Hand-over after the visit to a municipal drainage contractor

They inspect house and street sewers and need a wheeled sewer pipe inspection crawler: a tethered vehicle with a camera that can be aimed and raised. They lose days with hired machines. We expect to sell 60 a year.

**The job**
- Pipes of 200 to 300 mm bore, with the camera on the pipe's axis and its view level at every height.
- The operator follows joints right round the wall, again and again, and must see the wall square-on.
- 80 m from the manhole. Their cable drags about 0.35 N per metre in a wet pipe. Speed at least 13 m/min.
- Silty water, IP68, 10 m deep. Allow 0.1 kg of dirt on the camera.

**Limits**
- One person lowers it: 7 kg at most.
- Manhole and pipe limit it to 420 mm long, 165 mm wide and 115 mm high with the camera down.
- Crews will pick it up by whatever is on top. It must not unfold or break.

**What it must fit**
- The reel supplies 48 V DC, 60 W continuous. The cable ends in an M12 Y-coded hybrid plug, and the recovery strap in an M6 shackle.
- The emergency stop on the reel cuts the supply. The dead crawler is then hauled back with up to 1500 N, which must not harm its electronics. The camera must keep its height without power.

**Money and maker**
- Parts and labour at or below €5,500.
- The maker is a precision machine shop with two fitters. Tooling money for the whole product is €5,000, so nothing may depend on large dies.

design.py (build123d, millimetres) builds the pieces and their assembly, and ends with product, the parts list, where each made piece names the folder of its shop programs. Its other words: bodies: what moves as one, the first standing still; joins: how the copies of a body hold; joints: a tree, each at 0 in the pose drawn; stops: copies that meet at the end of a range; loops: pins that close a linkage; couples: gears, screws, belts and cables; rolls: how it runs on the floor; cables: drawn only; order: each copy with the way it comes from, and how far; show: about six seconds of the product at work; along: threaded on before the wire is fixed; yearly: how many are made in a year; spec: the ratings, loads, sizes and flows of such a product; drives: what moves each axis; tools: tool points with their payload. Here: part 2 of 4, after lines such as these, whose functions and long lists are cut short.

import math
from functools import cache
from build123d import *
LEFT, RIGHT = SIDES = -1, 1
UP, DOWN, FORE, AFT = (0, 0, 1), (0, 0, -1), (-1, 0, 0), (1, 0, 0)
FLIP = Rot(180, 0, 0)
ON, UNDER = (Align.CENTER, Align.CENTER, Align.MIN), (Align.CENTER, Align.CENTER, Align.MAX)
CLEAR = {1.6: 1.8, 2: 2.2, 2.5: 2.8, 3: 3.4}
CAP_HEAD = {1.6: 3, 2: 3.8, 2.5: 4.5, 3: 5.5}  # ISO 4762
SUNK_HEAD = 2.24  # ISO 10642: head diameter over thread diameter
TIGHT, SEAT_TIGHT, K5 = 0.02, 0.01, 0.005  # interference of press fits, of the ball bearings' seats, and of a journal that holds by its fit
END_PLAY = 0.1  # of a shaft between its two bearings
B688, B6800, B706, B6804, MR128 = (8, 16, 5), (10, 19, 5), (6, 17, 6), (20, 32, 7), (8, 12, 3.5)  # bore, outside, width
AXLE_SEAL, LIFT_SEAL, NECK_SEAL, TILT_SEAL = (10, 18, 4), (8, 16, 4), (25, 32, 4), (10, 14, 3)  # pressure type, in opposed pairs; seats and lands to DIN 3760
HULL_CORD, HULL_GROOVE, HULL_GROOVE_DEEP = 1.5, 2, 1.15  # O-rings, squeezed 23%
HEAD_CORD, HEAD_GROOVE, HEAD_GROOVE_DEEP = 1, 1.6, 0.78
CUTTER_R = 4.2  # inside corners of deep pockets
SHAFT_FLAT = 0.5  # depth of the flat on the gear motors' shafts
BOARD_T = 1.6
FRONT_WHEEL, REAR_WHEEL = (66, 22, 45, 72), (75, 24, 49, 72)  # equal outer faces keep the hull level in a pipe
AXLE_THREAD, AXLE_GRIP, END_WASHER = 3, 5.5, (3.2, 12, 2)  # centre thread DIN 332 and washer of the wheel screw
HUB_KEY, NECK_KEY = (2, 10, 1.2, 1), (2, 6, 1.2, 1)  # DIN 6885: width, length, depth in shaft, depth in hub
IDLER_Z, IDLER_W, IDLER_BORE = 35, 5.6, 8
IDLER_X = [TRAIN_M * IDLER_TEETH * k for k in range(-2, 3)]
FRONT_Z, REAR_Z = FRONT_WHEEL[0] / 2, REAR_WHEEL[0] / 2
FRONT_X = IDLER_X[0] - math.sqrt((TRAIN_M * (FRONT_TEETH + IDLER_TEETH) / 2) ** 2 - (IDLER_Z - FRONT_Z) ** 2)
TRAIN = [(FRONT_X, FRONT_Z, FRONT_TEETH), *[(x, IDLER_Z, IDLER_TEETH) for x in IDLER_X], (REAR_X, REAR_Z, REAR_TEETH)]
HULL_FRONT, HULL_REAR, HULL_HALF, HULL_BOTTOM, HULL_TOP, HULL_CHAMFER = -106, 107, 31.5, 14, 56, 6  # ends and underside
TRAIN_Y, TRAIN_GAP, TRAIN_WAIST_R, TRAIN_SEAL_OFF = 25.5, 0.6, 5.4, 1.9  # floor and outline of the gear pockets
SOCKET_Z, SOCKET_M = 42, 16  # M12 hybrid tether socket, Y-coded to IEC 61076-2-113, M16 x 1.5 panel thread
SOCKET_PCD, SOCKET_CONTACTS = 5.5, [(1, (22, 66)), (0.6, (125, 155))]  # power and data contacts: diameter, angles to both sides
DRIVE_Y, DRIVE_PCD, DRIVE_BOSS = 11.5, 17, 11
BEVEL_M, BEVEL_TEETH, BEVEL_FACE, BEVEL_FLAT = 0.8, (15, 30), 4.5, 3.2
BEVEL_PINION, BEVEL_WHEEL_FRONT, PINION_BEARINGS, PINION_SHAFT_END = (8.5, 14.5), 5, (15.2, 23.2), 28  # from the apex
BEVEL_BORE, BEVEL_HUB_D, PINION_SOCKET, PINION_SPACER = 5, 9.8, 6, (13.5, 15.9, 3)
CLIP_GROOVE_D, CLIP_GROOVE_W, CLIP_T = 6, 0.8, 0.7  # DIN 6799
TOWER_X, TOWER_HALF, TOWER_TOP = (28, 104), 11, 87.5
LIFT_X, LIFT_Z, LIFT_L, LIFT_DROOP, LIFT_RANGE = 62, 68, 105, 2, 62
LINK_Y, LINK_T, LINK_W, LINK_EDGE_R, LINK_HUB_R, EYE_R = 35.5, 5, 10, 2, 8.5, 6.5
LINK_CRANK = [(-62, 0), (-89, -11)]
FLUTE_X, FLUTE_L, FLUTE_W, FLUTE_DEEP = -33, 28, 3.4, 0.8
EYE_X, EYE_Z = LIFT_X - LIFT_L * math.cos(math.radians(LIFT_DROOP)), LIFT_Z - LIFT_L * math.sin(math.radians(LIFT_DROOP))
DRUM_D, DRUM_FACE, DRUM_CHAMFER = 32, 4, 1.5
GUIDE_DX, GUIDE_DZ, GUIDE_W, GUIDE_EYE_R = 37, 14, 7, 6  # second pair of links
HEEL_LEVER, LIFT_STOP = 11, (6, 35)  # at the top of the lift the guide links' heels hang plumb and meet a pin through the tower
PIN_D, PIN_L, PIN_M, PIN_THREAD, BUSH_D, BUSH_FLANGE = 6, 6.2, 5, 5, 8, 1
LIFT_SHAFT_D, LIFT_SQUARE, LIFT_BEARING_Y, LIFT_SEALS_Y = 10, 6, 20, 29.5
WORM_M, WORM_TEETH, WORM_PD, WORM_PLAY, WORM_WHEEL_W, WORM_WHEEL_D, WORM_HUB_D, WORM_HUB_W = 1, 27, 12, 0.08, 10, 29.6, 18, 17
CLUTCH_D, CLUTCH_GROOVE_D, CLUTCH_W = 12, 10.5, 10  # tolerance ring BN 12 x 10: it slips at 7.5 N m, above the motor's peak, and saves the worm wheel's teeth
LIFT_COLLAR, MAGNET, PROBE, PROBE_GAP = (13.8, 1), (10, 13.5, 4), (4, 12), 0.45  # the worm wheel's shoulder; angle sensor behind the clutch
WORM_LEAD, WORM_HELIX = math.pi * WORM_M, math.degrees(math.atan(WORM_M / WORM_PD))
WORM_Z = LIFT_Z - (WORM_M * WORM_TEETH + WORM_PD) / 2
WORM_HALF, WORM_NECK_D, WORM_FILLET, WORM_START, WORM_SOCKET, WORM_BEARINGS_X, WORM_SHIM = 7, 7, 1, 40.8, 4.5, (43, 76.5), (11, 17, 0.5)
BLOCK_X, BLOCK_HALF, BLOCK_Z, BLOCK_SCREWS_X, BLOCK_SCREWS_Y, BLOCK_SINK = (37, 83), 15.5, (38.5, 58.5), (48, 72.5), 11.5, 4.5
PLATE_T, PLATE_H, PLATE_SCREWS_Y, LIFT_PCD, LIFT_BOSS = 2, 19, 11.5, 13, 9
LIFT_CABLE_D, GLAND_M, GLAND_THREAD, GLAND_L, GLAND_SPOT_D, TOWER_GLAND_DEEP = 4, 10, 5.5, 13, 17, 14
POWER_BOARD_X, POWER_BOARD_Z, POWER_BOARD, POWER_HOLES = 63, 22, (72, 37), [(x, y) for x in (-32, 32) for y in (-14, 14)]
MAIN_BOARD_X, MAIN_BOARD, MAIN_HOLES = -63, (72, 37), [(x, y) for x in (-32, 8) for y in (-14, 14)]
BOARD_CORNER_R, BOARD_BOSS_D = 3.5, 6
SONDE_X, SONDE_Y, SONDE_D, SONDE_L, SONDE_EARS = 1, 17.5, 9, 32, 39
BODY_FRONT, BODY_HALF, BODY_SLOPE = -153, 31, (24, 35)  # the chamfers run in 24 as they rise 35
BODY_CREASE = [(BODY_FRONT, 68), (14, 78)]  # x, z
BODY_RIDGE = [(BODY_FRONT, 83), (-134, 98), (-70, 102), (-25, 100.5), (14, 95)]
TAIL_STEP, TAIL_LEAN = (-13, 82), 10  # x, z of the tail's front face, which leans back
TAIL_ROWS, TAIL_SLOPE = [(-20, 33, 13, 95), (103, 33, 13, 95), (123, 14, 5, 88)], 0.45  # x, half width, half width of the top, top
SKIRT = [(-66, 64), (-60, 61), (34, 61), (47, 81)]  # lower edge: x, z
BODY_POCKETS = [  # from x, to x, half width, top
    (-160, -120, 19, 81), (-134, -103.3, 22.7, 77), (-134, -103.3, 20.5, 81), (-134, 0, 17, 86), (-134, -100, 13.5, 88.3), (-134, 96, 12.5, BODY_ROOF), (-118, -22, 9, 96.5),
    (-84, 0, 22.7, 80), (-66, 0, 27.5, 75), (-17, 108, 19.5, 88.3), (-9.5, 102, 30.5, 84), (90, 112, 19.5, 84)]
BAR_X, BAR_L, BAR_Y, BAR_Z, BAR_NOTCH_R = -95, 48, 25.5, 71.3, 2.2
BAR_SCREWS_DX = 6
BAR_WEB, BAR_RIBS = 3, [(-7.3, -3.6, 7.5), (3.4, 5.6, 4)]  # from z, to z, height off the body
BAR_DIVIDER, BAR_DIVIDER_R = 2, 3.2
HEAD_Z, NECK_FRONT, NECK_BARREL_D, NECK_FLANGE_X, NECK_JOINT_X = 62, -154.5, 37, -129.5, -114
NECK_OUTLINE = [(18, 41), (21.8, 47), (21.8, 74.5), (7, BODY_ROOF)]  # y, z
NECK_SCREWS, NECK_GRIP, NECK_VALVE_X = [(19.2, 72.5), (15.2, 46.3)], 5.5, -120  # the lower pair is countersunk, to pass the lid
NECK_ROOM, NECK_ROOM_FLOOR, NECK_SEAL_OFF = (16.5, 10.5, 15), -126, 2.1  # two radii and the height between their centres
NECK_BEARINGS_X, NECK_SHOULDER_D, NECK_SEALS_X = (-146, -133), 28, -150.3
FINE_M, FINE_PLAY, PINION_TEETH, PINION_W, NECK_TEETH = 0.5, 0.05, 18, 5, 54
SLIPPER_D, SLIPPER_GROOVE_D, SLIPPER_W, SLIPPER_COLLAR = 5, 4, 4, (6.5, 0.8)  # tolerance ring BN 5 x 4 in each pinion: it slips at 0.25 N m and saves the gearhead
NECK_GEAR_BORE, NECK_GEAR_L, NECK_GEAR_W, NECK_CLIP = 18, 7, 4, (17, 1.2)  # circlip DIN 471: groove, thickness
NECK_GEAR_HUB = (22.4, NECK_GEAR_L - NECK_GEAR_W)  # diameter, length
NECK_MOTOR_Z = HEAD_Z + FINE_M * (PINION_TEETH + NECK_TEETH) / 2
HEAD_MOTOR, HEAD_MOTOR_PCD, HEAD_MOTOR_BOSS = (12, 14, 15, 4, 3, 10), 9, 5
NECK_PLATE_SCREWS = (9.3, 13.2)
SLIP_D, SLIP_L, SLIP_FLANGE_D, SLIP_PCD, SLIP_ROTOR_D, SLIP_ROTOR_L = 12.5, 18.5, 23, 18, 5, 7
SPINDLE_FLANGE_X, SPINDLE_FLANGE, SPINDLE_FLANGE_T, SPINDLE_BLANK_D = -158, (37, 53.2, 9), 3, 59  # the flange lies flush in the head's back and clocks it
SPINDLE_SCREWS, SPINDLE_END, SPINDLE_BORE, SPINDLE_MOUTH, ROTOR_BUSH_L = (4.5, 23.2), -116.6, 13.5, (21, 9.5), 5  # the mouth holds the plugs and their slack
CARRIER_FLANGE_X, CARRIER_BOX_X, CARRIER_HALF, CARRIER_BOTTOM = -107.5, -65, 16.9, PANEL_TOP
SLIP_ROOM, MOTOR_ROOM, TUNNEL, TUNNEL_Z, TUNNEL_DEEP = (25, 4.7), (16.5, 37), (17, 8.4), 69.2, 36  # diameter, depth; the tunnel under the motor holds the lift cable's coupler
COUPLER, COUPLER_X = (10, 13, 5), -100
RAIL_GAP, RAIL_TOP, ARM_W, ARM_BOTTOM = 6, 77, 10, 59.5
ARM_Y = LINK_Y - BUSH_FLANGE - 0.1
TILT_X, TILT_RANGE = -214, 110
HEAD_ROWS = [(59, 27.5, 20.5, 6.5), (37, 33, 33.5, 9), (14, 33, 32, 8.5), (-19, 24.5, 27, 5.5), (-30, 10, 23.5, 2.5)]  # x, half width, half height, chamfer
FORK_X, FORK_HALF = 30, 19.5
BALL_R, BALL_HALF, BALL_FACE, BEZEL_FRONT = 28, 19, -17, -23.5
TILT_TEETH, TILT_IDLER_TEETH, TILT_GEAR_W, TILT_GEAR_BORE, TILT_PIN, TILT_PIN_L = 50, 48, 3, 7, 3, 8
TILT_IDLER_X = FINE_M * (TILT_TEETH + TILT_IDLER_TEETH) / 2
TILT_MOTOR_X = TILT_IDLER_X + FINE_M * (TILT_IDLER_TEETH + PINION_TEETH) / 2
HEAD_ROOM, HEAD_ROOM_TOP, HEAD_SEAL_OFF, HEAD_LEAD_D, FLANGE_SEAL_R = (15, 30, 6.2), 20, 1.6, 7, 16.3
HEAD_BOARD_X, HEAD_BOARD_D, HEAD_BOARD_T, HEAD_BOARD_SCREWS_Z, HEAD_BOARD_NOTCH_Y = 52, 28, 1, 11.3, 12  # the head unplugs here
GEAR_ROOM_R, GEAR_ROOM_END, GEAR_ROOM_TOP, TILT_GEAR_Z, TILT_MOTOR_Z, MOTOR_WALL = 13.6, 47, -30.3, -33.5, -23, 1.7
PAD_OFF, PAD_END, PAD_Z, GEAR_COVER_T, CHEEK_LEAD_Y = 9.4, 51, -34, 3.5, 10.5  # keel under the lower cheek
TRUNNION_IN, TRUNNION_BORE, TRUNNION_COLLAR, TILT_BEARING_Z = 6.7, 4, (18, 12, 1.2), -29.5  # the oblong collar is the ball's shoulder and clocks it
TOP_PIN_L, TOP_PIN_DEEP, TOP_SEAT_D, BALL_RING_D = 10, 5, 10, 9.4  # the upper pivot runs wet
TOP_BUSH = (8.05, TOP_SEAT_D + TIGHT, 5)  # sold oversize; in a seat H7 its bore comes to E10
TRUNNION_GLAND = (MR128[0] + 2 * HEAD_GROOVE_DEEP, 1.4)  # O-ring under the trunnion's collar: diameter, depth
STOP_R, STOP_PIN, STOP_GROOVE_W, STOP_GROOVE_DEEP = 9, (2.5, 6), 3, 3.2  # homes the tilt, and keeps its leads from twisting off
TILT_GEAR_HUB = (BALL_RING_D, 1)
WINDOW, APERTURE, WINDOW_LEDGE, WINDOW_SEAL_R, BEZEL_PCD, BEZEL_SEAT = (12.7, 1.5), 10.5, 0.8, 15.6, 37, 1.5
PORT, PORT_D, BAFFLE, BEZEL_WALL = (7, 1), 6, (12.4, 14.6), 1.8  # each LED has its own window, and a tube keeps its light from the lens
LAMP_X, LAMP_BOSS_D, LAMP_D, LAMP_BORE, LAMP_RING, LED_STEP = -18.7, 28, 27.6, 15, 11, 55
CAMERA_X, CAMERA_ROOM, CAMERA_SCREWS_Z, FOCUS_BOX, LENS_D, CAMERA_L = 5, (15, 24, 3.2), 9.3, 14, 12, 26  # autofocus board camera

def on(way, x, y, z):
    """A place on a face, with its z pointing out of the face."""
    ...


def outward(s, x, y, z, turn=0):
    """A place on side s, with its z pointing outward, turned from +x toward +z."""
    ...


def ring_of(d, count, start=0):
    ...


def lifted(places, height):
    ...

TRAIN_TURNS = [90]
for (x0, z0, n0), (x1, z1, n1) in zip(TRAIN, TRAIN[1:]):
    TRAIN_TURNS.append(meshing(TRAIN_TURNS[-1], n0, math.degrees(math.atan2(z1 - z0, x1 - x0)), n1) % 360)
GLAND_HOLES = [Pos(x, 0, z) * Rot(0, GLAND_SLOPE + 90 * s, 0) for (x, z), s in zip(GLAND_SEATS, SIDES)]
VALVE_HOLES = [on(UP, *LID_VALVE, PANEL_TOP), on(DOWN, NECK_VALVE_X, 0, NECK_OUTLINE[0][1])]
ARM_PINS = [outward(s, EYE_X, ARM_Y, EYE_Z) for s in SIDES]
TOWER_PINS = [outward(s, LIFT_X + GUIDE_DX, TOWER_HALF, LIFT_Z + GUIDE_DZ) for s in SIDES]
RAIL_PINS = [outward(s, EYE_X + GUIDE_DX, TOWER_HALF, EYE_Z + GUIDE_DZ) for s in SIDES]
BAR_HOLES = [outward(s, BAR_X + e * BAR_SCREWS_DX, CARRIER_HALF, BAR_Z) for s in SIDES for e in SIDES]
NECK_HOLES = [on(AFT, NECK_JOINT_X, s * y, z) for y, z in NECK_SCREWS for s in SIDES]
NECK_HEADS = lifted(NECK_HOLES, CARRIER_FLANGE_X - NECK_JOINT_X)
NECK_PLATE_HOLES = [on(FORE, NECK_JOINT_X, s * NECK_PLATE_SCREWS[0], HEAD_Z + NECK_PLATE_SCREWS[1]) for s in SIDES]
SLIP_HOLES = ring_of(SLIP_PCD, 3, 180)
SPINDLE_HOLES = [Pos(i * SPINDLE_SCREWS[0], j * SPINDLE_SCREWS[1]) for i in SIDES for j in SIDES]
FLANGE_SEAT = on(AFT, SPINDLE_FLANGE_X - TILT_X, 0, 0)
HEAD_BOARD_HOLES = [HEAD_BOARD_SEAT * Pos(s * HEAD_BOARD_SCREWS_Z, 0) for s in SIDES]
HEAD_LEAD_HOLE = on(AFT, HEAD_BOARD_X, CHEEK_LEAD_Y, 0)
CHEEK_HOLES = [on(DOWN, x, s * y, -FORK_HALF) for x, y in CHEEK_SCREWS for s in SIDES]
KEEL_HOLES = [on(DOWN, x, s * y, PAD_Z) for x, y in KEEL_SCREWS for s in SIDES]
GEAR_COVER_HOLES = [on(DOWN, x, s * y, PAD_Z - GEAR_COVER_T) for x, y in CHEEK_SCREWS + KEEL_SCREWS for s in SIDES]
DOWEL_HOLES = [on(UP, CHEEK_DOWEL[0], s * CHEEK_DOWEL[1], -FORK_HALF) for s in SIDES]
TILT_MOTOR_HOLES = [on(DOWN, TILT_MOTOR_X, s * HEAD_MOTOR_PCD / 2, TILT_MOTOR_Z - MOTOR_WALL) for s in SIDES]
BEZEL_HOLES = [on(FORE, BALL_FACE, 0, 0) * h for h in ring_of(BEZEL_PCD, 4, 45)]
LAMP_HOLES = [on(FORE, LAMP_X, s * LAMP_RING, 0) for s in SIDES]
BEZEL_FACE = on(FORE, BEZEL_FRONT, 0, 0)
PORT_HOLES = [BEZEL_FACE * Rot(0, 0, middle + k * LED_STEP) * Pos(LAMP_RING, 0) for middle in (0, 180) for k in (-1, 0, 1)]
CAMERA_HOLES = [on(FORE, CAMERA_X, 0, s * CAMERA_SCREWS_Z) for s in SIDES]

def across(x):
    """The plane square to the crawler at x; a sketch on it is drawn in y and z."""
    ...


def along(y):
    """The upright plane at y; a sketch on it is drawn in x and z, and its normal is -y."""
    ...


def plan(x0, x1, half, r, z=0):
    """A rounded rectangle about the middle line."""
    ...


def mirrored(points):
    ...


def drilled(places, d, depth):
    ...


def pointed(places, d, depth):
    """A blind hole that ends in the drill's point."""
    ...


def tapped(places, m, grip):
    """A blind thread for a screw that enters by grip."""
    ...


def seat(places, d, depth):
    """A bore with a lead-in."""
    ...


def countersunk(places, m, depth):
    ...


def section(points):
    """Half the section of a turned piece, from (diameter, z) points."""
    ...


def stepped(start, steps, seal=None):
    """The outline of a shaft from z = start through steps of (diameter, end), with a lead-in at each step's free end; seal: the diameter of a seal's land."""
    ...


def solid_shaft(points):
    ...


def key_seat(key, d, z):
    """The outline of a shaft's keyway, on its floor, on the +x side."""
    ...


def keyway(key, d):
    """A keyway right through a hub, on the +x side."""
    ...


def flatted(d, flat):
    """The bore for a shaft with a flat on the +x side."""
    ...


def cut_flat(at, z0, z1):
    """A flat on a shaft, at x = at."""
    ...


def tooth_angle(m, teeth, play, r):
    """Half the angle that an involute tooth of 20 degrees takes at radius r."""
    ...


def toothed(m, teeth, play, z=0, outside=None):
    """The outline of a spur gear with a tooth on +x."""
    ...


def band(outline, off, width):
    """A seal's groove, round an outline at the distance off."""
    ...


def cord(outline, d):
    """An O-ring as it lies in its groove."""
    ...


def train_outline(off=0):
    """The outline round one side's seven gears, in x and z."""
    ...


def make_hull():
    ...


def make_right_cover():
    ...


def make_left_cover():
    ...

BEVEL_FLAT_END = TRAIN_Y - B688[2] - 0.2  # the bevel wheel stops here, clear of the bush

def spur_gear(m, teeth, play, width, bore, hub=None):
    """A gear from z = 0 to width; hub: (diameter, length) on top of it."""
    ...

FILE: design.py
def link_outline():
    with BuildSketch(mode=Mode.PRIVATE) as sketch:
        with BuildLine():
            FilletPolyline((0, 0), *LINK_CRANK, (-LIFT_L, 0), radius=12)
            offset(amount=LINK_W / 2)
        make_face()
        Circle(LINK_HUB_R)
        with Locations((-LIFT_L, 0)):
            Circle(EYE_R)
        at_eyes = lambda v: abs(math.hypot(v.X, v.Y) - LINK_HUB_R) < 0.01 and v.X < 0 or abs(math.hypot(v.X + LIFT_L, v.Y) - EYE_R) < 0.01
        fillet([v for v in sketch.vertices() if at_eyes(v) and abs(v.Y) > 0.1], 4.5)
    return sketch.sketch


def flute():
    with BuildSketch(mode=Mode.PRIVATE) as sketch:
        with Locations((FLUTE_X, 0)):
            SlotOverall(FLUTE_L, FLUTE_W)
    return sketch.sketch


@cache
def make_lift_link():
    with BuildPart() as link:
        extrude(link_outline(), LINK_T / 2, both=True)
        fillet(link.edges().group_by(Axis.Z)[0] + link.edges().group_by(Axis.Z)[-1], LINK_EDGE_R)
        Box(LIFT_SQUARE, LIFT_SQUARE, LINK_T, mode=Mode.SUBTRACT)
        for face in (Pos(0, 0, LINK_T / 2), FLIP * Pos(0, 0, LINK_T / 2)):
            seat([face], LIFT_SQUARE, 1)
            seat([face * Pos(-LIFT_L, 0)], BUSH_D - TIGHT, LINK_T)
            extrude(face * flute(), -FLUTE_DEEP, mode=Mode.SUBTRACT)
    return link.part


DRUM = [(DRUM_D, -LINK_T), (DRUM_D, DRUM_FACE - DRUM_CHAMFER), (DRUM_D - 2 * DRUM_CHAMFER, DRUM_FACE)]


@cache
def make_link_drum():
    """Clamps a link onto the lift shaft and keeps grit off the shaft seal."""
    with BuildPart() as drum:
        revolve(solid_shaft(DRUM), Axis.Z)
        with BuildSketch():
            Circle(LINK_HUB_R + 1.5)
            Rectangle(DRUM_D, LINK_W + 0.4, align=(Align.MAX, Align.CENTER))
        extrude(amount=-LINK_T, mode=Mode.SUBTRACT)
        countersunk([Pos(0, 0, DRUM_FACE)], 3, DRUM_FACE)
    return drum.part


GUIDE_EYES = [place for x in (0, -LIFT_L) for place in (on(UP, x, 0, LINK_T), on(DOWN, x, 0, 0))]


@cache
def make_guide_link():
    with BuildPart() as link:
        with BuildSketch() as flat:
            Rectangle(LIFT_L, GUIDE_W, align=(Align.MAX, Align.CENTER))
            with Locations(Rot(0, 0, LIFT_RANGE - LIFT_DROOP - 90) * Pos(HEEL_LEVER / 2, 0)):
                SlotCenterToCenter(HEEL_LEVER + 0.4, GUIDE_W)
            with Locations((0, 0), (-LIFT_L, 0)):
                Circle(GUIDE_EYE_R)
            fillet([v for v in flat.vertices() if abs(v.Y) > 0.1 and any(abs(math.hypot(v.X - x, v.Y) - GUIDE_EYE_R) < 0.01 for x in (0, -LIFT_L))], 5)
        extrude(amount=LINK_T)
        seat(GUIDE_EYES, BUSH_D - TIGHT, LINK_T)
    return link.part


# ---------------------------------------------------------------- upper body
@cache
def body_skin():
    low = SKIRT[1][1]
    with BuildPart() as spine:
        for x, crease in BODY_CREASE:
            with BuildSketch(across(x)):
                Polygon(*mirrored([(BODY_HALF, low), (BODY_HALF, crease), (BODY_HALF - BODY_SLOPE[0], crease + BODY_SLOPE[1])]), align=None)
        loft(ruled=True)
        with BuildSketch(Plane.XZ):
            Polygon((BODY_RIDGE[-1][0], low), *reversed(BODY_RIDGE), (BODY_FRONT, low), align=None)
        extrude(amount=2 * BODY_HALF, both=True, mode=Mode.INTERSECT)
    with BuildPart() as skin:
        for x, half, flat, top in TAIL_ROWS:
            with BuildSketch(across(x)):
                Polygon(*mirrored([(half, low), (half, top - TAIL_SLOPE * (half - flat)), (flat, top)]), align=None)
        loft(ruled=True)
        split(bisect_by=Plane((TAIL_STEP[0], 0, TAIL_STEP[1]), z_dir=(math.cos(math.radians(TAIL_LEAN)), 0, -math.sin(math.radians(TAIL_LEAN)))))
        add(spine.part)
    return skin.part


@cache
def make_upper_body():
    low, end = SKIRT[1][1] - 1, TAIL_ROWS[-1][0] + 1
    with BuildPart() as body:
        add(body_skin())
        with BuildSketch(Plane.XZ):
            Polygon((BODY_FRONT - 1, SKIRT[0][1]), *SKIRT, (end, SKIRT[-1][1]), (end, low), (BODY_FRONT - 1, low), align=None)
            with Locations((EYE_X, ARM_BOTTOM + ARM_W / 2)):  # notch that rests on the carrier's arms
                Rectangle(ARM_W + 1, ARM_W)
        extrude(amount=2 * BODY_HALF, both=True, mode=Mode.SUBTRACT)
        for x0, x1, half, top in BODY_POCKETS:
            extrude(plan(x0, x1, half, CUTTER_R, low), top - low, mode=Mode.SUBTRACT)
        with BuildSketch(Plane.XY.offset(low)):  # recesses for the side bars
            with Locations(*[(BAR_X, s * (BAR_Y + 5)) for s in SIDES]):
                RectangleRounded(BAR_L + 2 * BAR_NOTCH_R, 10, BAR_NOTCH_R)
        extrude(amount=40, mode=Mode.SUBTRACT)
        drilled(lifted(BAR_HOLES, BAR_Y - CARRIER_HALF), CLEAR[2.5], BAR_Y - CARRIER_HALF)
    return body.part


@cache
def make_side_bar():
    """A skid on the flank, which also holds the upper body on the carrier."""
    with BuildPart() as bar:
        with Locations((0, BAR_RIBS[0][0])):
            Box(BAR_L, BAR_RIBS[1][1] - BAR_RIBS[0][0], BAR_WEB, align=(Align.CENTER, Align.MIN, Align.MIN))
        for y0, y1, height in BAR_RIBS:
            with Locations((0, y0)):
                Box(BAR_L, y1 - y0, height, align=(Align.CENTER, Align.MIN, Align.MIN))
        with BuildSketch():  # a cross rib parts the channel
            with Locations((0, BAR_RIBS[0][1])):
                channel = BAR_RIBS[1][0] - BAR_RIBS[0][1]
                Rectangle(BAR_DIVIDER + 2 * BAR_DIVIDER_R, channel, align=(Align.CENTER, Align.MIN))
                with GridLocations(BAR_DIVIDER + BAR_L, 0, 2, 1):
                    RectangleRounded(BAR_L, channel, BAR_DIVIDER_R, align=(Align.CENTER, Align.MIN), mode=Mode.SUBTRACT)
        extrude(amount=BAR_RIBS[1][2])
        chamfer(bar.edges().group_by(Axis.Z)[-1], 1)
        countersunk([Pos(s * BAR_SCREWS_DX, 0, BAR_WEB) for s in SIDES], 2.5, BAR_WEB)
    return bar.part


# ---------------------------------------------------------------- neck
def neck_room(off=0):
    """The room for the neck gear and its pinion, in y and in z from the neck's axis."""
    big, small, rise = NECK_ROOM[0] + off, NECK_ROOM[1] + off, NECK_ROOM[2]
    sin = (big - small) / rise
    cos = math.sqrt(1 - sin**2)
    with BuildSketch(mode=Mode.PRIVATE) as sketch:
        with BuildLine():
            below = ThreePointArc((-big * cos, big * sin), (0, -big), (big * cos, big * sin))
            above = ThreePointArc((small * cos, rise + small * sin), (0, rise + small), (-small * cos, rise + small * sin))
            Line(below @ 1, above @ 0)
            Line(above @ 1, below @ 0)
        make_face()
    return sketch.sketch


def neck_plane(x):
    return Plane((x, 0, HEAD_Z), x_dir=(0, 1, 0), z_dir=AFT)


@cache
def make_neck_housing():
    front, rear = NECK_BEARINGS_X
    with BuildPart() as housing:
        with BuildSketch(across(NECK_FLANGE_X)):
            Polygon(*mirrored(NECK_OUTLINE), align=None)
        extrude(amount=NECK_JOINT_X - NECK_FLANGE_X)
        with Locations(on(AFT, NECK_FRONT, 0, HEAD_Z)):
            Cylinder(NECK_BARREL_D / 2, NECK_FLANGE_X - NECK_FRONT, align=ON)
        extrude(neck_plane(NECK_ROOM_FLOOR) * neck_room(), NECK_JOINT_X - NECK_ROOM_FLOOR, dir=AFT, mode=Mode.SUBTRACT)
        extrude(neck_plane(NECK_JOINT_X) * band(neck_room, NECK_SEAL_OFF, HEAD_GROOVE), HEAD_GROOVE_DEEP, dir=FORE, mode=Mode.SUBTRACT)
        mouth = [on(FORE, NECK_FRONT, 0, HEAD_Z)]
        seat(mouth, B6804[1] - SEAT_TIGHT, front + B6804[2] - NECK_FRONT)
        drilled(mouth, NECK_SHOULDER_D, NECK_ROOM_FLOOR - NECK_FRONT)
        seat([on(AFT, NECK_ROOM_FLOOR, 0, HEAD_Z)], B6804[1] - SEAT_TIGHT, NECK_ROOM_FLOOR - rear)
        tapped(NECK_HOLES, 2.5, NECK_GRIP)
        drilled(VALVE_HOLES[1:], 5, HEAD_Z - NECK_OUTLINE[0][1])
    return housing.part


NECK_GEAR_X = NECK_BEARINGS_X[1] + B6804[2]
SPINDLE = stepped(0, [(d, x - SPINDLE_FLANGE_X) for d, x in [(SPINDLE_BLANK_D, SPINDLE_FLANGE_X + SPINDLE_FLANGE_T), (NECK_SEAL[0], NECK_BEARINGS_X[0]), (B6804[0], NECK_GEAR_X - 0.1), (NECK_GEAR_BORE - 0.02, SPINDLE_END)]], NECK_SEAL[0])
SPINDLE_CLIP = NECK_GEAR_X + NECK_GEAR_L - SPINDLE_FLANGE_X
SPINDLE_KEY = SPINDLE_CLIP - NECK_GEAR_L / 2


def spindle_flange(off=0):
    high, wide, r = SPINDLE_FLANGE
    return plan(-high / 2 - off, high / 2 + off, wide / 2 + off, r + off)

@cache
def make_neck_spindle():
    end = [Pos(0, 0, SPINDLE[-1][1])]
    with BuildPart() as spindle:
        revolve(solid_shaft(SPINDLE), Axis.Z)
        extrude(spindle_flange(), SPINDLE[-1][1], mode=Mode.INTERSECT)
        with Locations((0, 0, SPINDLE_CLIP)):
            Cylinder(NECK_GEAR_BORE, NECK_CLIP[1] + 0.1, align=ON, mode=Mode.SUBTRACT)
            Cylinder(NECK_CLIP[0] / 2, NECK_CLIP[1] + 0.1, align=ON)
        drilled(end, SPINDLE_BORE, SPINDLE[-1][1])
        seat([on(DOWN, 0, 0, 0)], *SPINDLE_MOUTH)
        extrude(key_seat(NECK_KEY, NECK_GEAR_BORE, SPINDLE_KEY), NECK_KEY[2], mode=Mode.SUBTRACT)
        countersunk(lifted(SPINDLE_HOLES, SPINDLE_FLANGE_T), 2.5, SPINDLE_FLANGE_T)
    return spindle.part


@cache
def make_neck_gear():
    with BuildPart() as gear:
        add(spur_gear(FINE_M, NECK_TEETH, FINE_PLAY, NECK_GEAR_W, NECK_GEAR_BORE, NECK_GEAR_HUB))
        keyway(NECK_KEY, NECK_GEAR_BORE)
    return gear.part


@cache
def make_pinion():
    return spur_gear(FINE_M, PINION_TEETH, FINE_PLAY, PINION_W, SLIPPER_D)


CLUTCH_HUB = [(SLIPPER_COLLAR[0], -SLIPPER_COLLAR[1]), (SLIPPER_COLLAR[0], 0), (SLIPPER_D - 0.03, 0), (SLIPPER_D - 0.03, PINION_W)]


@cache
def make_clutch_hub():
    """Sits on a head motor's shaft, and carries the pinion on a tolerance ring."""
    with BuildPart() as part:
        revolve(solid_shaft(CLUTCH_HUB), Axis.Z)
        with Locations((0, 0, PINION_W / 2)):
            Cylinder(SLIPPER_D, SLIPPER_W + 0.2, mode=Mode.SUBTRACT)
            Cylinder(SLIPPER_GROOVE_D / 2, SLIPPER_W + 0.2)
        extrude(flatted(HEAD_MOTOR[4], HEAD_MOTOR[4] / 2 - SHAFT_FLAT), PINION_W, both=True, mode=Mode.SUBTRACT)
    return part.part


@cache
def make_neck_plate():
    """Carries the rotation motor and the slip ring, and centres the carrier in the neck housing; its x is up."""
    with BuildPart() as plate:
        with BuildSketch():
            add(neck_room(-0.1), rotation=-90)
            Circle(SLIP_D / 2 + 0.1, mode=Mode.SUBTRACT)
            with Locations(*SLIP_HOLES):
                Circle(1, mode=Mode.SUBTRACT)
            with Locations((NECK_MOTOR_Z - HEAD_Z, 0)):
                Circle(HEAD_MOTOR_BOSS / 2 + 0.05, mode=Mode.SUBTRACT)
                with GridLocations(0, HEAD_MOTOR_PCD, 1, 2):
                    Circle(CLEAR[1.6] / 2, mode=Mode.SUBTRACT)
            with Locations(*[(NECK_PLATE_SCREWS[1], s * NECK_PLATE_SCREWS[0]) for s in SIDES]):
                Circle(CLEAR[2] / 2, mode=Mode.SUBTRACT)
        extrude(amount=PLATE_T)
    return plate.part


@cache
def make_carrier():
    pin_x, pin_z = EYE_X + GUIDE_DX, EYE_Z + GUIDE_DZ
    with BuildPart() as carrier:
        with BuildSketch(across(NECK_JOINT_X)):
            Polygon(*mirrored(NECK_OUTLINE), align=None)
        extrude(amount=CARRIER_BOX_X - NECK_JOINT_X)
        with BuildSketch(across(CARRIER_FLANGE_X)):  # behind the flange only the motor's box is left
            Rectangle(100, 200)
            with Locations((0, CARRIER_BOTTOM)):
                Rectangle(2 * CARRIER_HALF, 40, align=(Align.CENTER, Align.MIN), mode=Mode.SUBTRACT)
        extrude(amount=CARRIER_BOX_X - CARRIER_FLANGE_X, mode=Mode.SUBTRACT)
        with BuildSketch(Plane.XY.offset(CARRIER_BOTTOM)) as rails:
            add(plan(CARRIER_BOX_X, EYE_X + ARM_W / 2, CARRIER_HALF, 0))
            add(plan(CARRIER_BOX_X, pin_x + GUIDE_EYE_R, TOWER_HALF, 0))
            fillet([v for v in rails.vertices() if abs(v.X - EYE_X) < ARM_W and abs(v.Y) < CARRIER_HALF - 1], 3.2)
        extrude(amount=RAIL_TOP - CARRIER_BOTTOM)
        extrude(plan(pin_x - GUIDE_EYE_R, pin_x + GUIDE_EYE_R, TOWER_HALF, 0, RAIL_TOP), round(pin_z + GUIDE_EYE_R) - RAIL_TOP)
        arm = plan(EYE_X - ARM_W / 2, EYE_X + ARM_W / 2, ARM_Y, 0)
        extrude(Plane.XY.offset(ARM_BOTTOM) * arm, ARM_W)
        with BuildSketch(Plane.XY.offset(CARRIER_BOTTOM)):  # the arms' roots
            add(plan(EYE_X - ARM_W / 2 - 3.2, EYE_X - ARM_W / 2, CARRIER_HALF + 3.2, 0))
            with Locations(*[(EYE_X - ARM_W / 2 - 3.2, s * (CARRIER_HALF + 3.2)) for s in SIDES]):
                Circle(3.2, mode=Mode.SUBTRACT)
        extrude(amount=ARM_BOTTOM + ARM_W - CARRIER_BOTTOM)
        extrude(plan(CARRIER_BOX_X, 10, RAIL_GAP, CUTTER_R, ARM_BOTTOM), 40, mode=Mode.SUBTRACT)  # the lift cable drops between the rails
        drilled([on(FORE, NECK_JOINT_X, 0, HEAD_Z)], *SLIP_ROOM)
        drilled([on(FORE, NECK_JOINT_X, 0, NECK_MOTOR_Z)], *MOTOR_ROOM)
        with BuildSketch(across(NECK_JOINT_X)):
            with Locations((0, TUNNEL_Z)):
                SlotOverall(*TUNNEL)
        extrude(amount=TUNNEL_DEEP, mode=Mode.SUBTRACT)
        drilled(NECK_HEADS[:2], CLEAR[2.5], CARRIER_FLANGE_X - NECK_JOINT_X)
        countersunk(NECK_HEADS[2:], 2.5, CARRIER_FLANGE_X - NECK_JOINT_X)
        tapped(NECK_PLATE_HOLES, 2, 4)
        tapped(BAR_HOLES, 2.5, 4.4)
        tapped(ARM_PINS, PIN_M, PIN_THREAD)
        drilled(RAIL_PINS, PIN_M, TOWER_HALF)
        with Locations(GLAND_HOLES[1]):
            Cylinder(GLAND_SPOT_D / 2, 60, align=ON, mode=Mode.SUBTRACT)
        tapped(GLAND_HOLES[1:], GLAND_M, GLAND_THREAD)
    return carrier.part


# ---------------------------------------------------------------- head
@cache
def head_skin():
    with BuildPart() as skin:
        for x, half, high, edge in HEAD_ROWS:
            with BuildSketch(across(x)) as row:
                Rectangle(2 * half, 2 * high)
                chamfer(row.vertices(), edge)
        loft(ruled=True)
    return skin.part


def head_room(off=0):
    length, width, r = HEAD_ROOM
    return plan(TILT_MOTOR_X - length / 2 - off, TILT_MOTOR_X + length / 2 + off, width / 2 + off, r + off)


def keel(r, end, corner):
    """An outline that is round about the tilt axis and square behind."""
    with BuildSketch(mode=Mode.PRIVATE) as sketch:
        Circle(r)
        Rectangle(end, 2 * r, align=(Align.MIN, Align.CENTER))
        fillet(sketch.vertices().group_by(Axis.X)[-1], corner)
    return sketch.sketch


def keel_pad():
    return keel(GEAR_ROOM_R + PAD_OFF, PAD_END, 3) & plan(HEAD_ROWS[-2][0], PAD_END, 50, 0)


def gear_room(off=0):
    return keel(GEAR_ROOM_R + off, GEAR_ROOM_END + off, 3.2 + off)


def stop_groove():
    """The stop pin's way; it ends just past each end of the tilt's range."""
    with BuildSketch(mode=Mode.PRIVATE) as sketch:
        with BuildLine(mode=Mode.PRIVATE):
            way = CenterArc((0, 0), STOP_R, 180 - TILT_RANGE, 2 * TILT_RANGE)
        SlotArc(way, STOP_GROOVE_W)
    return sketch.sketch


def disc(r):
    return Sketch([Face(Wire.make_circle(r))])


@cache
def make_head_shell():
    with BuildPart() as shell:
        add(head_skin())
        split(bisect_by=Plane.XY.offset(-FORK_HALF))
        extrude(plan(-2 * FORK_X, FORK_X, 50, 0), FORK_HALF, both=True, mode=Mode.SUBTRACT)
        extrude(Plane.XY.offset(-FORK_HALF) * head_room(), FORK_HALF + HEAD_ROOM_TOP, mode=Mode.SUBTRACT)
        extrude(Plane.XY.offset(-FORK_HALF) * band(head_room, HEAD_SEAL_OFF, HEAD_GROOVE), HEAD_GROOVE_DEEP, mode=Mode.SUBTRACT)
        seat([on(DOWN, 0, 0, FORK_HALF)], TOP_SEAT_D, TOP_BUSH[2])
        drilled([on(DOWN, 0, 0, FORK_HALF)], TOP_SEAT_D - 1.4, TOP_BUSH[2] + 0.6)
        extrude(FLANGE_SEAT * spindle_flange(0.05), SPINDLE_FLANGE_T, mode=Mode.SUBTRACT)
        extrude(FLANGE_SEAT * band(disc, FLANGE_SEAL_R, HEAD_GROOVE), HEAD_GROOVE_DEEP, dir=FORE, mode=Mode.SUBTRACT)
        drilled([FLANGE_SEAT], HEAD_BOARD_D + 0.6, FLANGE_SEAT.position.X - HEAD_BOARD_X)
        drilled([HEAD_LEAD_HOLE], HEAD_LEAD_D, HEAD_LEAD_D)
        drilled(HEAD_BOARD_HOLES, 2, HEAD_BOARD_X - TILT_MOTOR_X)
        tapped([FLANGE_SEAT * h for h in SPINDLE_HOLES], 2.5, 5)
        tapped(CHEEK_HOLES, 2.5, 7)
        pointed([p * FLIP for p in DOWEL_HOLES], TILT_PIN + 0.03, 4.7)
    return shell.part


@cache
def make_lower_cheek():
    thick = -FORK_HALF - PAD_Z
    with BuildPart() as cheek:
        add(head_skin())
        extrude(plan(-2 * FORK_X, 3 * FORK_X, 50, 0, PAD_Z), thick, mode=Mode.INTERSECT)
        extrude(Plane.XY.offset(PAD_Z) * keel_pad(), thick)
        extrude(Plane.XY.offset(PAD_Z) * gear_room(), GEAR_ROOM_TOP - PAD_Z, mode=Mode.SUBTRACT)
        extrude(Plane.XY.offset(PAD_Z) * band(gear_room, HEAD_SEAL_OFF, HEAD_GROOVE), HEAD_GROOVE_DEEP, mode=Mode.SUBTRACT)
        extrude(plan(TILT_MOTOR_X - 5.6, TILT_MOTOR_X + 5.6, 6.8, 3.2, PAD_Z), TILT_MOTOR_Z - MOTOR_WALL - PAD_Z, mode=Mode.SUBTRACT)
        extrude(Plane.XY.offset(GEAR_ROOM_TOP) * stop_groove(), STOP_GROOVE_DEEP, dir=UP, mode=Mode.SUBTRACT)
        top = [on(UP, 0, 0, -FORK_HALF)]
        seat(top, TILT_SEAL[1], 2 * TILT_SEAL[2])
        drilled(top, MR128[1] - SEAT_TIGHT, -FORK_HALF - TILT_BEARING_Z)
        drilled(top, MR128[1] - 1.4, thick)
        drilled([on(UP, TILT_MOTOR_X, 0, -FORK_HALF)], HEAD_MOTOR[0] + 0.4, -FORK_HALF - TILT_MOTOR_Z)
        drilled([on(UP, TILT_MOTOR_X, 0, -FORK_HALF)], HEAD_MOTOR_BOSS + 0.1, thick)
        drilled([on(UP, TILT_MOTOR_X, CHEEK_LEAD_Y, -FORK_HALF)], TRUNNION_BORE, thick)
        drilled(TILT_MOTOR_HOLES, CLEAR[1.6], MOTOR_WALL)
        pointed([on(DOWN, TILT_IDLER_X, 0, GEAR_ROOM_TOP)], TILT_PIN - TIGHT, 5.3)
        pointed(DOWEL_HOLES, TILT_PIN - TIGHT, 4.7)
        drilled(lifted(CHEEK_HOLES, thick), CLEAR[2.5], thick)
        tapped(KEEL_HOLES, 2.5, 4.5)
    return cheek.part


LEAD_WAY = [(0, 0), (12, CHEEK_LEAD_Y), (TILT_MOTOR_X, CHEEK_LEAD_Y)]


@cache
def make_gear_cover():
    with BuildPart() as cover:
        extrude(Plane.XY.offset(PAD_Z) * keel_pad(), GEAR_COVER_T, dir=DOWN)
        with BuildSketch(Plane.XY.offset(PAD_Z)):  # the camera's leads pass under the gears
            for a, b in zip(LEAD_WAY, LEAD_WAY[1:]):
                SlotCenterPoint(((a[0] + b[0]) / 2, (a[1] + b[1]) / 2), b, TRUNNION_BORE + 0.4)
        extrude(amount=1.2 - GEAR_COVER_T, mode=Mode.SUBTRACT)
        countersunk(GEAR_COVER_HOLES, 2.5, GEAR_COVER_T)
    return cover.part


@cache
def make_tilt_idler():
    return spur_gear(FINE_M, TILT_IDLER_TEETH, FINE_PLAY, TILT_GEAR_W, TILT_PIN + 0.03)


@cache
def make_tilt_gear():
    with BuildPart() as gear:
        add(spur_gear(FINE_M, TILT_TEETH, FINE_PLAY, TILT_GEAR_W, TILT_GEAR_BORE - 2 * SHAFT_FLAT, TILT_GEAR_HUB))
        extrude(flatted(TILT_GEAR_BORE, TILT_GEAR_BORE / 2 - SHAFT_FLAT), TILT_GEAR_W + TILT_GEAR_HUB[1], mode=Mode.SUBTRACT)
        drilled([Pos(-STOP_R, 0, TILT_GEAR_W)], STOP_PIN[0] - TIGHT, TILT_GEAR_W)
    return gear.part


COLLAR_Z = TRUNNION_COLLAR[2] - BALL_HALF
TRUNNION = stepped(TILT_GEAR_Z, [(TILT_GEAR_BORE, TILT_BEARING_Z - 0.05), (MR128[0], TILT_BEARING_Z + MR128[2]), (TILT_SEAL[0], -BALL_HALF), (TRUNNION_COLLAR[0] + 0.5, COLLAR_Z), (MR128[0], TRUNNION_IN - BALL_HALF)], TILT_SEAL[0])


def trunnion_collar(play=0):
    with BuildSketch(mode=Mode.PRIVATE) as sketch:
        SlotOverall(TRUNNION_COLLAR[0] + play, TRUNNION_COLLAR[1] + play)
    return sketch.sketch


@cache
def make_trunnion():
    with BuildPart() as trunnion:
        revolve(solid_shaft(TRUNNION), Axis.Z)
        extrude(trunnion_collar(), TILT_GEAR_Z, mode=Mode.INTERSECT)
        cut_flat(TILT_GEAR_BORE / 2 - SHAFT_FLAT, TILT_GEAR_Z, TILT_BEARING_Z - 0.05)
        drilled([Pos(0, 0, TRUNNION[-1][1])], TRUNNION_BORE, BALL_R)
    return trunnion.part


@cache
def make_camera_ball():
    with BuildPart() as ball:
        Sphere(BALL_R, rotation=(0, 90, 0))
        extrude(plan(BALL_FACE, BALL_R + 1, BALL_R + 1, 0), BALL_HALF, both=True, mode=Mode.INTERSECT)
        Cylinder(BALL_RING_D / 2, FORK_HALF - END_PLAY, align=ON)  # runs against the upper bush
        extrude(across(LAMP_X) * disc(LAMP_BOSS_D / 2), BALL_FACE - LAMP_X)  # carries the lamp board and centres the bezel
        extrude(across(BALL_FACE) * band(disc, WINDOW_SEAL_R, HEAD_GROOVE), HEAD_GROOVE_DEEP, mode=Mode.SUBTRACT)
        with BuildSketch(across(LAMP_X)):
            RectangleRounded(*CAMERA_ROOM)
        extrude(amount=CAMERA_X - LAMP_X, mode=Mode.SUBTRACT)
        seat([on(UP, 0, 0, FORK_HALF - END_PLAY)], MR128[0] - TIGHT, TOP_PIN_DEEP)  # blind, so that no water passes the top pin
        extrude(Plane.XY.offset(-BALL_HALF) * trunnion_collar(0.04), TRUNNION_COLLAR[2], mode=Mode.SUBTRACT)
        below = [on(DOWN, 0, 0, COLLAR_Z)]
        seat(below, *TRUNNION_GLAND)
        drilled(below, MR128[0] - TIGHT, BALL_HALF)
        tapped(BEZEL_HOLES, 2, 4.5)
        tapped(LAMP_HOLES, 2, 3.4)
        tapped(CAMERA_HOLES, 2, 3)
    return ball.part


@cache
def make_bezel():
    with BuildPart() as bezel:
        Sphere(BALL_R, rotation=(0, 90, 0))
        extrude(plan(BEZEL_FRONT, BALL_FACE, BALL_R + 1, 0), BALL_HALF, both=True, mode=Mode.INTERSECT)
        back, deep = on(AFT, BALL_FACE, 0, 0), BALL_FACE - BEZEL_FRONT
        extrude(back * (disc(LAMP_BOSS_D / 2 + 0.05) - disc(BAFFLE[1] / 2)), BEZEL_WALL - deep, mode=Mode.SUBTRACT)
        drilled([p * FLIP for p in LAMP_HOLES], CAP_HEAD[2] + 0.6, LAMP_X - BEZEL_FRONT - 1)  # for the heads of the lamp board's screws
        drilled([back], BAFFLE[0], deep - WINDOW[1] - WINDOW_LEDGE)
        drilled([BEZEL_FACE], APERTURE, deep)
        drilled([BEZEL_FACE], WINDOW[0] + 0.1, WINDOW[1])
        drilled(PORT_HOLES, PORT_D, BEZEL_WALL)
        drilled(PORT_HOLES, PORT[0] + 0.1, PORT[1])
        drilled(lifted(BEZEL_HOLES, BEZEL_SEAT), CLEAR[2], BEZEL_SEAT)
        drilled(lifted(BEZEL_HOLES, BEZEL_SEAT + 10), CAP_HEAD[2] + 0.4, 10)
    return bezel.part


# ---------------------------------------------------------------- boards
def board(size, holes):
    with BuildPart() as part:
        with BuildSketch():
            RectangleRounded(*size, BOARD_CORNER_R)
            with Locations(*holes):
                Circle(1.35, mode=Mode.SUBTRACT)
        extrude(amount=BOARD_T)
    return part.part


def make_power_board():
    return board(POWER_BOARD, POWER_HOLES)


def make_main_board():
    return board(MAIN_BOARD, MAIN_HOLES)


def make_head_board():
    with BuildPart() as part:
        with BuildSketch():
            Circle(HEAD_BOARD_D / 2)
            with Locations((0, -HEAD_BOARD_NOTCH_Y - HEAD_LEAD_D / 2)):  # the leads to motor and camera pass here
                SlotCenterToCenter(HEAD_LEAD_D, HEAD_LEAD_D, rotation=90, mode=Mode.SUBTRACT)
            with GridLocations(2 * HEAD_BOARD_SCREWS_Z, 0, 2, 1):
                Circle(CLEAR[2] / 2, mode=Mode.SUBTRACT)
        extrude(amount=HEAD_BOARD_T)
    return part.part


def make_lamp_board():
    with BuildPart() as part:
        with BuildSketch():
            Circle(LAMP_D / 2)
            Circle(LAMP_BORE / 2, mode=Mode.SUBTRACT)
            with GridLocations(0, 2 * LAMP_RING, 1, 2):
                Circle(CLEAR[2] / 2, mode=Mode.SUBTRACT)
        extrude(amount=BOARD_T)
    return part.part


# ---------------------------------------------------------------- bought parts
def hex_socket(z, flats, depth):
    with BuildSketch(Plane.XY.offset(z), mode=Mode.PRIVATE) as sketch:
        RegularPolygon(flats / 2, 6, major_radius=False)
    extrude(sketch.sketch, -depth, mode=Mode.SUBTRACT)


def screw(m, length, head, flats):
    """head: its outline, from the shank up."""
    with BuildPart() as part:
        revolve(solid_shaft([(0.76 * m, -length), (m, 0.12 * m - length), *head]), Axis.Z)
        hex_socket(head[-1][1], flats, 0.45 * m)
    return part.part


@cache
def make_cap_screw(m, length):
    return screw(m, length, [(m, 0), (CAP_HEAD[m], 0), (CAP_HEAD[m], m)], 0.8 * m)


@cache
def make_sunk_screw(m, length):
    return screw(m, length, [(m, -(SUNK_HEAD - 1) * m / 2), (SUNK_HEAD * m, 0)], 0.63 * m)


def make_wheel_screw():
    return screw(AXLE_THREAD, 8, [(AXLE_THREAD, 0), (5.7, 0), (5.7, 0.3), (4.8, 1.05), (2.6, 1.65)], 2)


def make_link_pin():
    return screw(PIN_M, PIN_THREAD, [(PIN_M, 0), (PIN_D - 0.02, 0), (PIN_D - 0.02, PIN_L), (10, PIN_L), (10, PIN_L + 1.5), (9.2, PIN_L + 1.9)], 3)


@cache
def make_sleeve(bore, d, length):
    with BuildPart() as part:
        revolve(section([(bore, 0), (d, 0), (d, length), (bore, length)]), Axis.Z)
    return part.part


def bearing_ring(fit, race, width):
    """A ring from its fitting diameter, whose corners are broken, to its race."""
    corner = fit + math.copysign(0.4, race - fit)
    with BuildPart() as ring:
        revolve(section([(fit, 0.2), (corner, 0), (race, 0), (race, width), (corner, width), (fit, width - 0.2)]), Axis.Z)
    return ring.part


def make_inner_ring(size):
    return bearing_ring(size[0], size[0] + 0.32 * (size[1] - size[0]), size[2])  # balls, cage and shields count with the rings


def make_outer_ring(size):
    return bearing_ring(size[1], size[0] + 0.32 * (size[1] - size[0]) + 0.1, size[2])


def make_lip_seal(size):
    """Its closed face is at z = 0 and backs the short lip; it holds pressure from its open side."""
    bore, d, w = size  # drawn as it sits; as sold it is larger outside and tighter at the lip
    room = d - bore
    with BuildPart() as seal:
        revolve(section([(bore + 0.15 * room, 0), (d, 0), (d, w), (d - 0.25 * room, w), (d - 0.25 * room, 0.3 * w), (bore + 0.5 * room, 0.3 * w), (bore + 0.35 * room, 0.75 * w), (bore, 0.55 * w)]), Axis.Z)
    return seal.part


def make_link_bush():
    with BuildPart() as bush:
        revolve(section([(PIN_D + 0.02, 0), (12, 0), (12, BUSH_FLANGE), (BUSH_D, BUSH_FLANGE), (BUSH_D, 5), (PIN_D + 0.02, 5)]), Axis.Z)
    return bush.part


@cache
def make_dowel(d, length):
    with BuildPart() as pin:
        Cylinder(d / 2, length, align=ON)
        chamfer(pin.edges().filter_by(GeomType.CIRCLE), d / 10)
    return pin.part


@cache
def make_key(key):
    with BuildPart() as part:
        with BuildSketch():
            SlotOverall(key[1], key[0])
        extrude(amount=key[0])
    return part.part


def make_tolerance_ring(groove, bore, width):
    with BuildPart() as ring:  # its waves are drawn as a plain wall
        Cylinder((bore + TIGHT) / 2, width)
        Cylinder((groove - TIGHT) / 2, width, mode=Mode.SUBTRACT)
        Box(bore, 0.6, width, align=(Align.MIN, Align.CENTER, Align.CENTER), mode=Mode.SUBTRACT)
    return ring.part


def make_worm_wheel():
    twist = math.degrees(WORM_WHEEL_W / 2 * math.tan(math.radians(WORM_HELIX)) / (WORM_M * WORM_TEETH / 2))
    with BuildPart() as wheel:  # its flanks wrap round the worm like its throat; they are drawn straight
        loft([Rot(0, 0, s * twist) * toothed(WORM_M, WORM_TEETH, WORM_PLAY / 2, s * WORM_WHEEL_W / 2, WORM_WHEEL_D) for s in SIDES], ruled=True)
        Torus(LIFT_Z - WORM_Z, WORM_PD / 2 - WORM_M, rotation=(0, 0, 180 / WORM_TEETH), mode=Mode.SUBTRACT)
        Cylinder(WORM_HUB_D / 2, WORM_HUB_W)
        seat([Pos(0, 0, WORM_HUB_W / 2)], CLUTCH_D, WORM_HUB_W)
    return wheel.part


def make_rotor_bush():
    with BuildPart() as bush:  # slit, so that it goes on over the rotor's wires
        add(make_sleeve(SLIP_ROTOR_D - 0.04, SPINDLE_BORE + 0.04, ROTOR_BUSH_L))
        Box(SPINDLE_BORE, 0.3, ROTOR_BUSH_L, align=(Align.MIN, Align.CENTER, Align.MIN), mode=Mode.SUBTRACT)
    return bush.part


def make_coupler():
    with BuildPart() as coupler:  # plug and socket, mated
        Box(*COUPLER)
        chamfer(coupler.edges().filter_by(Axis.X), 0.8)
    return coupler.part


def make_lead_bush():
    with BuildPart() as bush:
        revolve(section([(3, -10), (TRUNNION_BORE + 0.04, -10), (TRUNNION_BORE + 0.04, 0), (6, 0), (6, 0.8), (3, 0.8)]), Axis.Z)
    return bush.part


def make_e_clip():
    with BuildPart() as clip:
        with BuildSketch():
            Circle(6)
            Circle(CLIP_GROOVE_D / 2, mode=Mode.SUBTRACT)
            Rectangle(5.3, 7, align=(Align.CENTER, Align.MAX), mode=Mode.SUBTRACT)
        extrude(amount=CLIP_T)
    return clip.part


def make_circlip():
    inner = NECK_CLIP[0] / 2
    with BuildPart() as clip:
        with BuildSketch():
            with Locations((0, 0.5)):
                Circle(inner + 1.9)
            with Locations((0, -inner - 0.5)):
                Rectangle(11.6, 8)
            Circle(inner + 3.9, mode=Mode.INTERSECT)
            Circle(inner, mode=Mode.SUBTRACT)
            Rectangle(3.6, 2 * inner, align=(Align.CENTER, Align.MAX), mode=Mode.SUBTRACT)
            with Locations(*[(s * 3.8, -inner - 1.2) for s in SIDES]):
                Circle(1, mode=Mode.SUBTRACT)
        extrude(amount=NECK_CLIP[1])
    return clip.part


def make_gear_motor(size, boss, holes, m):
    """Gearhead, motor and encoder behind the face at z = 0."""
    d, gears, can, encoder, shaft, _ = size
    with BuildPart() as case:
        revolve(solid_shaft([(d - 1, -gears - can - encoder), (d - 1, -gears - can), (d - 0.2, -gears - can), (d - 0.2, -gears), (d, -gears), (d, 0), (boss, 0), (boss, 1.5)]), Axis.Z)
        drilled([Pos(0, 0, 1.5)], shaft + 0.06, 5.6)
        drilled(holes, m, 4)
    return case.part


def make_motor_shaft(size):
    d, length = size[4:]
    with BuildPart() as shaft:
        revolve(solid_shaft([(d, -4), (d, length - 0.3), (d - 0.6, length)]), Axis.Z)
        with Locations((d / 2 - SHAFT_FLAT, 0, 3)):
            Box(d, d, length, align=(Align.MIN, Align.CENTER, Align.MIN), mode=Mode.SUBTRACT)
    return shaft.part


def bevel(teeth, front, back):
    """A straight bevel gear with its apex at the origin and a tooth on +x; front: z of its inner face; back: the outline behind the teeth."""
    m, cone = BEVEL_M, math.atan2(teeth, sum(BEVEL_TEETH) - teeth)
    heel, virtual = m * math.hypot(*BEVEL_TEETH) / 2, teeth / math.cos(cone)
    toe = 1 - BEVEL_FACE / heel
    at = lambda height, f: (2 * f * (heel * math.sin(cone) + height * math.cos(cone)), f * (heel * math.cos(cone) - height * math.sin(cone)))
    flank = []
    for r in [m * (virtual / 2 + h) for h in (-1.25, -0.5, 0, 0.5, 1, 1.4)]:
        a = math.pi / virtual - tooth_angle(m, virtual, 0.1, r)
        flank.append((r * math.sin(a), r * math.cos(a) - m * virtual / 2))
    corners = [Vector(at(h, 1)[0] / 2, t, at(h, 1)[1]) for t, h in mirrored(flank)]
    gap = Solid.make_loft([Wire.make_polygon([c * f for c in corners]) for f in (toe - 0.05, 1.05)], ruled=True)
    with BuildPart() as gear:
        revolve(solid_shaft([(at(-1.5 * m, toe)[0], front), at(-1.5 * m, toe), at(m, toe), at(m, 1), at(-1.5 * m, 1), *back]), Axis.Z)
        with PolarLocations(0, teeth, 180 / teeth):
            add(gap, mode=Mode.SUBTRACT)
    return gear.part


def make_bevel_pinion():
    with BuildPart() as gear:
        add(bevel(BEVEL_TEETH[0], BEVEL_PINION[0], [(BEVEL_HUB_D, BEVEL_PINION[1])]))
        extrude(flatted(BEVEL_BORE, BEVEL_BORE / 2 - SHAFT_FLAT), BEVEL_PINION[1], mode=Mode.SUBTRACT)
    return gear.part


def make_bevel_wheel():
    end = BEVEL_FLAT_END - DRIVE_Y
    with BuildPart() as gear:
        add(bevel(BEVEL_TEETH[1], BEVEL_WHEEL_FRONT, [(21, end - 1.4), (10.4, end - 1.4), (10.4, end)]))
        extrude(flatted(B688[0], BEVEL_FLAT) & plan(-BEVEL_FLAT - 0.015, B688[0], B688[0], 0), end, mode=Mode.SUBTRACT)
    return gear.part


def hexagon(flats, height):
    with BuildSketch(mode=Mode.PRIVATE) as sketch:
        RegularPolygon(flats / 2, 6, major_radius=False)
    extrude(sketch.sketch, height)


def make_gland():
    with BuildPart() as gland:
        revolve(solid_shaft([(GLAND_M, -GLAND_THREAD), (GLAND_M, 0), (11.5, 0), (11.5, 10), (7.5, GLAND_L)]), Axis.Z)
        hexagon(12, 3)
        drilled([Pos(0, 0, GLAND_L)], LIFT_CABLE_D, 20)
    return gland.part


def make_fill_valve():
    with BuildPart() as valve:
        revolve(solid_shaft([(5, -5), (5, 0), (7, 0), (7, 6.2), (5.5, 7)]), Axis.Z)
        hexagon(8, 2.5)
    return valve.part

def make_tether_socket():
    with BuildPart() as socket:
        revolve(solid_shaft([(SOCKET_M, -8), (SOCKET_M, 0), (20, 0), (20, 3.6), (19.2, 4)]), Axis.Z)
        with BuildSketch(Plane.XY.offset(4)):
            Circle(6)
            Circle(4.2, mode=Mode.SUBTRACT)
        extrude(amount=-9, mode=Mode.SUBTRACT)
        for d, angles in SOCKET_CONTACTS:
            contacts = [Rot(0, 0, s * angle) * Pos(SOCKET_PCD / 2, 0) for s in SIDES for angle in angles]
            drilled(lifted(contacts, 4), d, 7)
            with Locations(*lifted(contacts, -8)):
                Cylinder(d / 2 + 0.1, 3, align=UNDER)
    return socket.part


def make_sonde():
    with BuildPart() as sonde:
        with BuildSketch():
            SlotCenterToCenter(SONDE_EARS, 6)
            with GridLocations(SONDE_EARS, 0, 2, 1):
                Circle(CLEAR[2.5] / 2, mode=Mode.SUBTRACT)
        extrude(amount=2)
        with Locations((0, 0, SONDE_D / 2 + 0.1)):
            Cylinder(SONDE_D / 2, SONDE_L, rotation=(0, 90, 0))
    return sonde.part


def make_slip_ring():
    with BuildPart() as stator:
        revolve(solid_shaft([(SLIP_FLANGE_D, -2), (SLIP_FLANGE_D, 0), (SLIP_D, 0), (SLIP_D, SLIP_L)]), Axis.Z)
        drilled([Pos(0, 0, SLIP_L)], SLIP_ROTOR_D + 0.06, SLIP_L - 2)
        drilled(SLIP_HOLES, CLEAR[2], 2)
    return stator.part


def make_slip_rotor():
    return make_sleeve(3, SLIP_ROTOR_D, SLIP_L + SLIP_ROTOR_L - 2.05)


def make_camera():
    with BuildPart() as camera:
        with BuildSketch():
            RectangleRounded(CAMERA_ROOM[1] - 0.6, CAMERA_ROOM[0] - 0.6, CAMERA_ROOM[2])
            with GridLocations(2 * CAMERA_SCREWS_Z, 0, 2, 1):
                Circle(CLEAR[2] / 2, mode=Mode.SUBTRACT)
        extrude(amount=2)
        extrude(plan(-FOCUS_BOX / 2, FOCUS_BOX / 2, FOCUS_BOX / 2, 2, 2), FOCUS_BOX)
        revolve(solid_shaft([(LENS_D, 2), (LENS_D, CAMERA_L), (10, CAMERA_L), (9, CAMERA_L - 1.1), (5, CAMERA_L - 0.4)]), Axis.Z)
    return camera.part


def make_disc(d, length):
    with BuildPart() as part:
        Cylinder(d / 2, length, align=UNDER)
    return part.part


# ---------------------------------------------------------------- where the pieces stand
HEAD = Pos(TILT_X, 0, HEAD_Z)
LIFT_TILT = Rot(0, -LIFT_DROOP, 0) * Rot(90, 0, 0)
LIFT = Pos(LIFT_X, 0, LIFT_Z) * LIFT_TILT
WHEELS = [(s, k, wheel) for k, wheel in ((0, FRONT_WHEEL), (-1, REAR_WHEEL)) for s in SIDES]  # front left, front right, rear left, rear right
AXLE_PLACES = [outward(s, TRAIN[k][0], 0, TRAIN[k][1], TRAIN_TURNS[k]) for s, k, _ in WHEELS]
WHEEL_PLACES = [p * Pos(0, 0, wheel[3]) for p, (_, _, wheel) in zip(AXLE_PLACES, WHEELS)]
IDLER_PLACES = [outward(s, x, (TRAIN_Y + HULL_HALF - IDLER_W) / 2, IDLER_Z, turn) for s in SIDES for x, turn in zip(IDLER_X, TRAIN_TURNS[1:])]
APEXES = [Location(Plane((FRONT_X, s * DRIVE_Y, FRONT_Z), x_dir=(0, s, 0), z_dir=AFT)) for s in SIDES]
LIFT_ENDS = [LIFT, LIFT * FLIP]
LIFT_MOTOR_PLACE = on(AFT, BLOCK_X[0] - PLATE_T, 0, WORM_Z)
NECK_PLATE, NECK_MOTOR = on(FORE, NECK_JOINT_X, 0, HEAD_Z), on(FORE, NECK_JOINT_X, 0, NECK_MOTOR_Z)
SPINDLE_PLACE, TILT_MOTOR = HEAD * FLANGE_SEAT, HEAD * on(DOWN, TILT_MOTOR_X, 0, TILT_MOTOR_Z)
LIFT_MOTOR_HOLES, HEAD_MOTOR_HOLES = ring_of(LIFT_PCD, 2, 90), ring_of(HEAD_MOTOR_PCD, 2, 90)
HEAD_SHAFTS = [NECK_MOTOR * Rot(0, 0, 180 / PINION_TEETH), TILT_MOTOR]
PINS = ARM_PINS + TOWER_PINS + RAIL_PINS
PROBE_TOP = LIFT_Z - MAGNET[1] / 2 - PROBE_GAP
PINION_AT = HEAD_MOTOR[5] - PINION_W - 0.2
BEARINGS = {
    "Lift bearing": (B688, lifted(LIFT_ENDS, LIFT_BEARING_Y)),
    "Pinion bearing": (B688, [p for z in PINION_BEARINGS for p in lifted(APEXES, z)]),
    "Worm bearing": (B706, [on(AFT, x, 0, WORM_Z) for x in WORM_BEARINGS_X]),
    "Neck bearing": (B6804, [on(AFT, x, 0, HEAD_Z) for x in NECK_BEARINGS_X]),
    "Tilt bearing": (MR128, [HEAD * Pos(0, 0, TILT_BEARING_Z)])}
HULL_SQUEEZE, HEAD_SQUEEZE = HULL_GROOVE_DEEP - HULL_CORD / 2, HEAD_GROOVE_DEEP - HEAD_CORD / 2  # from the joint face to the cord's middle


def copies(piece, places):
    return [p * piece for p in places]


def outer_rings(name):
    return copies(make_outer_ring(BEARINGS[name][0]), BEARINGS[name][1])


def inner_rings(name):
    return copies(make_inner_ring(BEARINGS[name][0]), BEARINGS[name][1])


def seal_pairs(size, places):
    """Back to back at each place, with grease between them: the first lip holds the gas in, the second keeps the water out."""
    return copies(make_lip_seal(size), [p * turn for p in places for turn in (FLIP, Rot())])


def key_place(key, d, z):
    return on(AFT, d / 2 - key[2], 0, z)


if __name__ == "__main__":
    assembly = Compound(children=[
        Pos() * make_hull(),  # Hull-1
        Pos() * make_left_cover(),  # Left cover-1
        Pos() * make_right_cover(),  # Right cover-1
        *copies(cord(train_outline(TRAIN_SEAL_OFF), HULL_CORD), [Location(along(s * (HULL_HALF + HULL_SQUEEZE))) for s in SIDES]),  # Cover seal
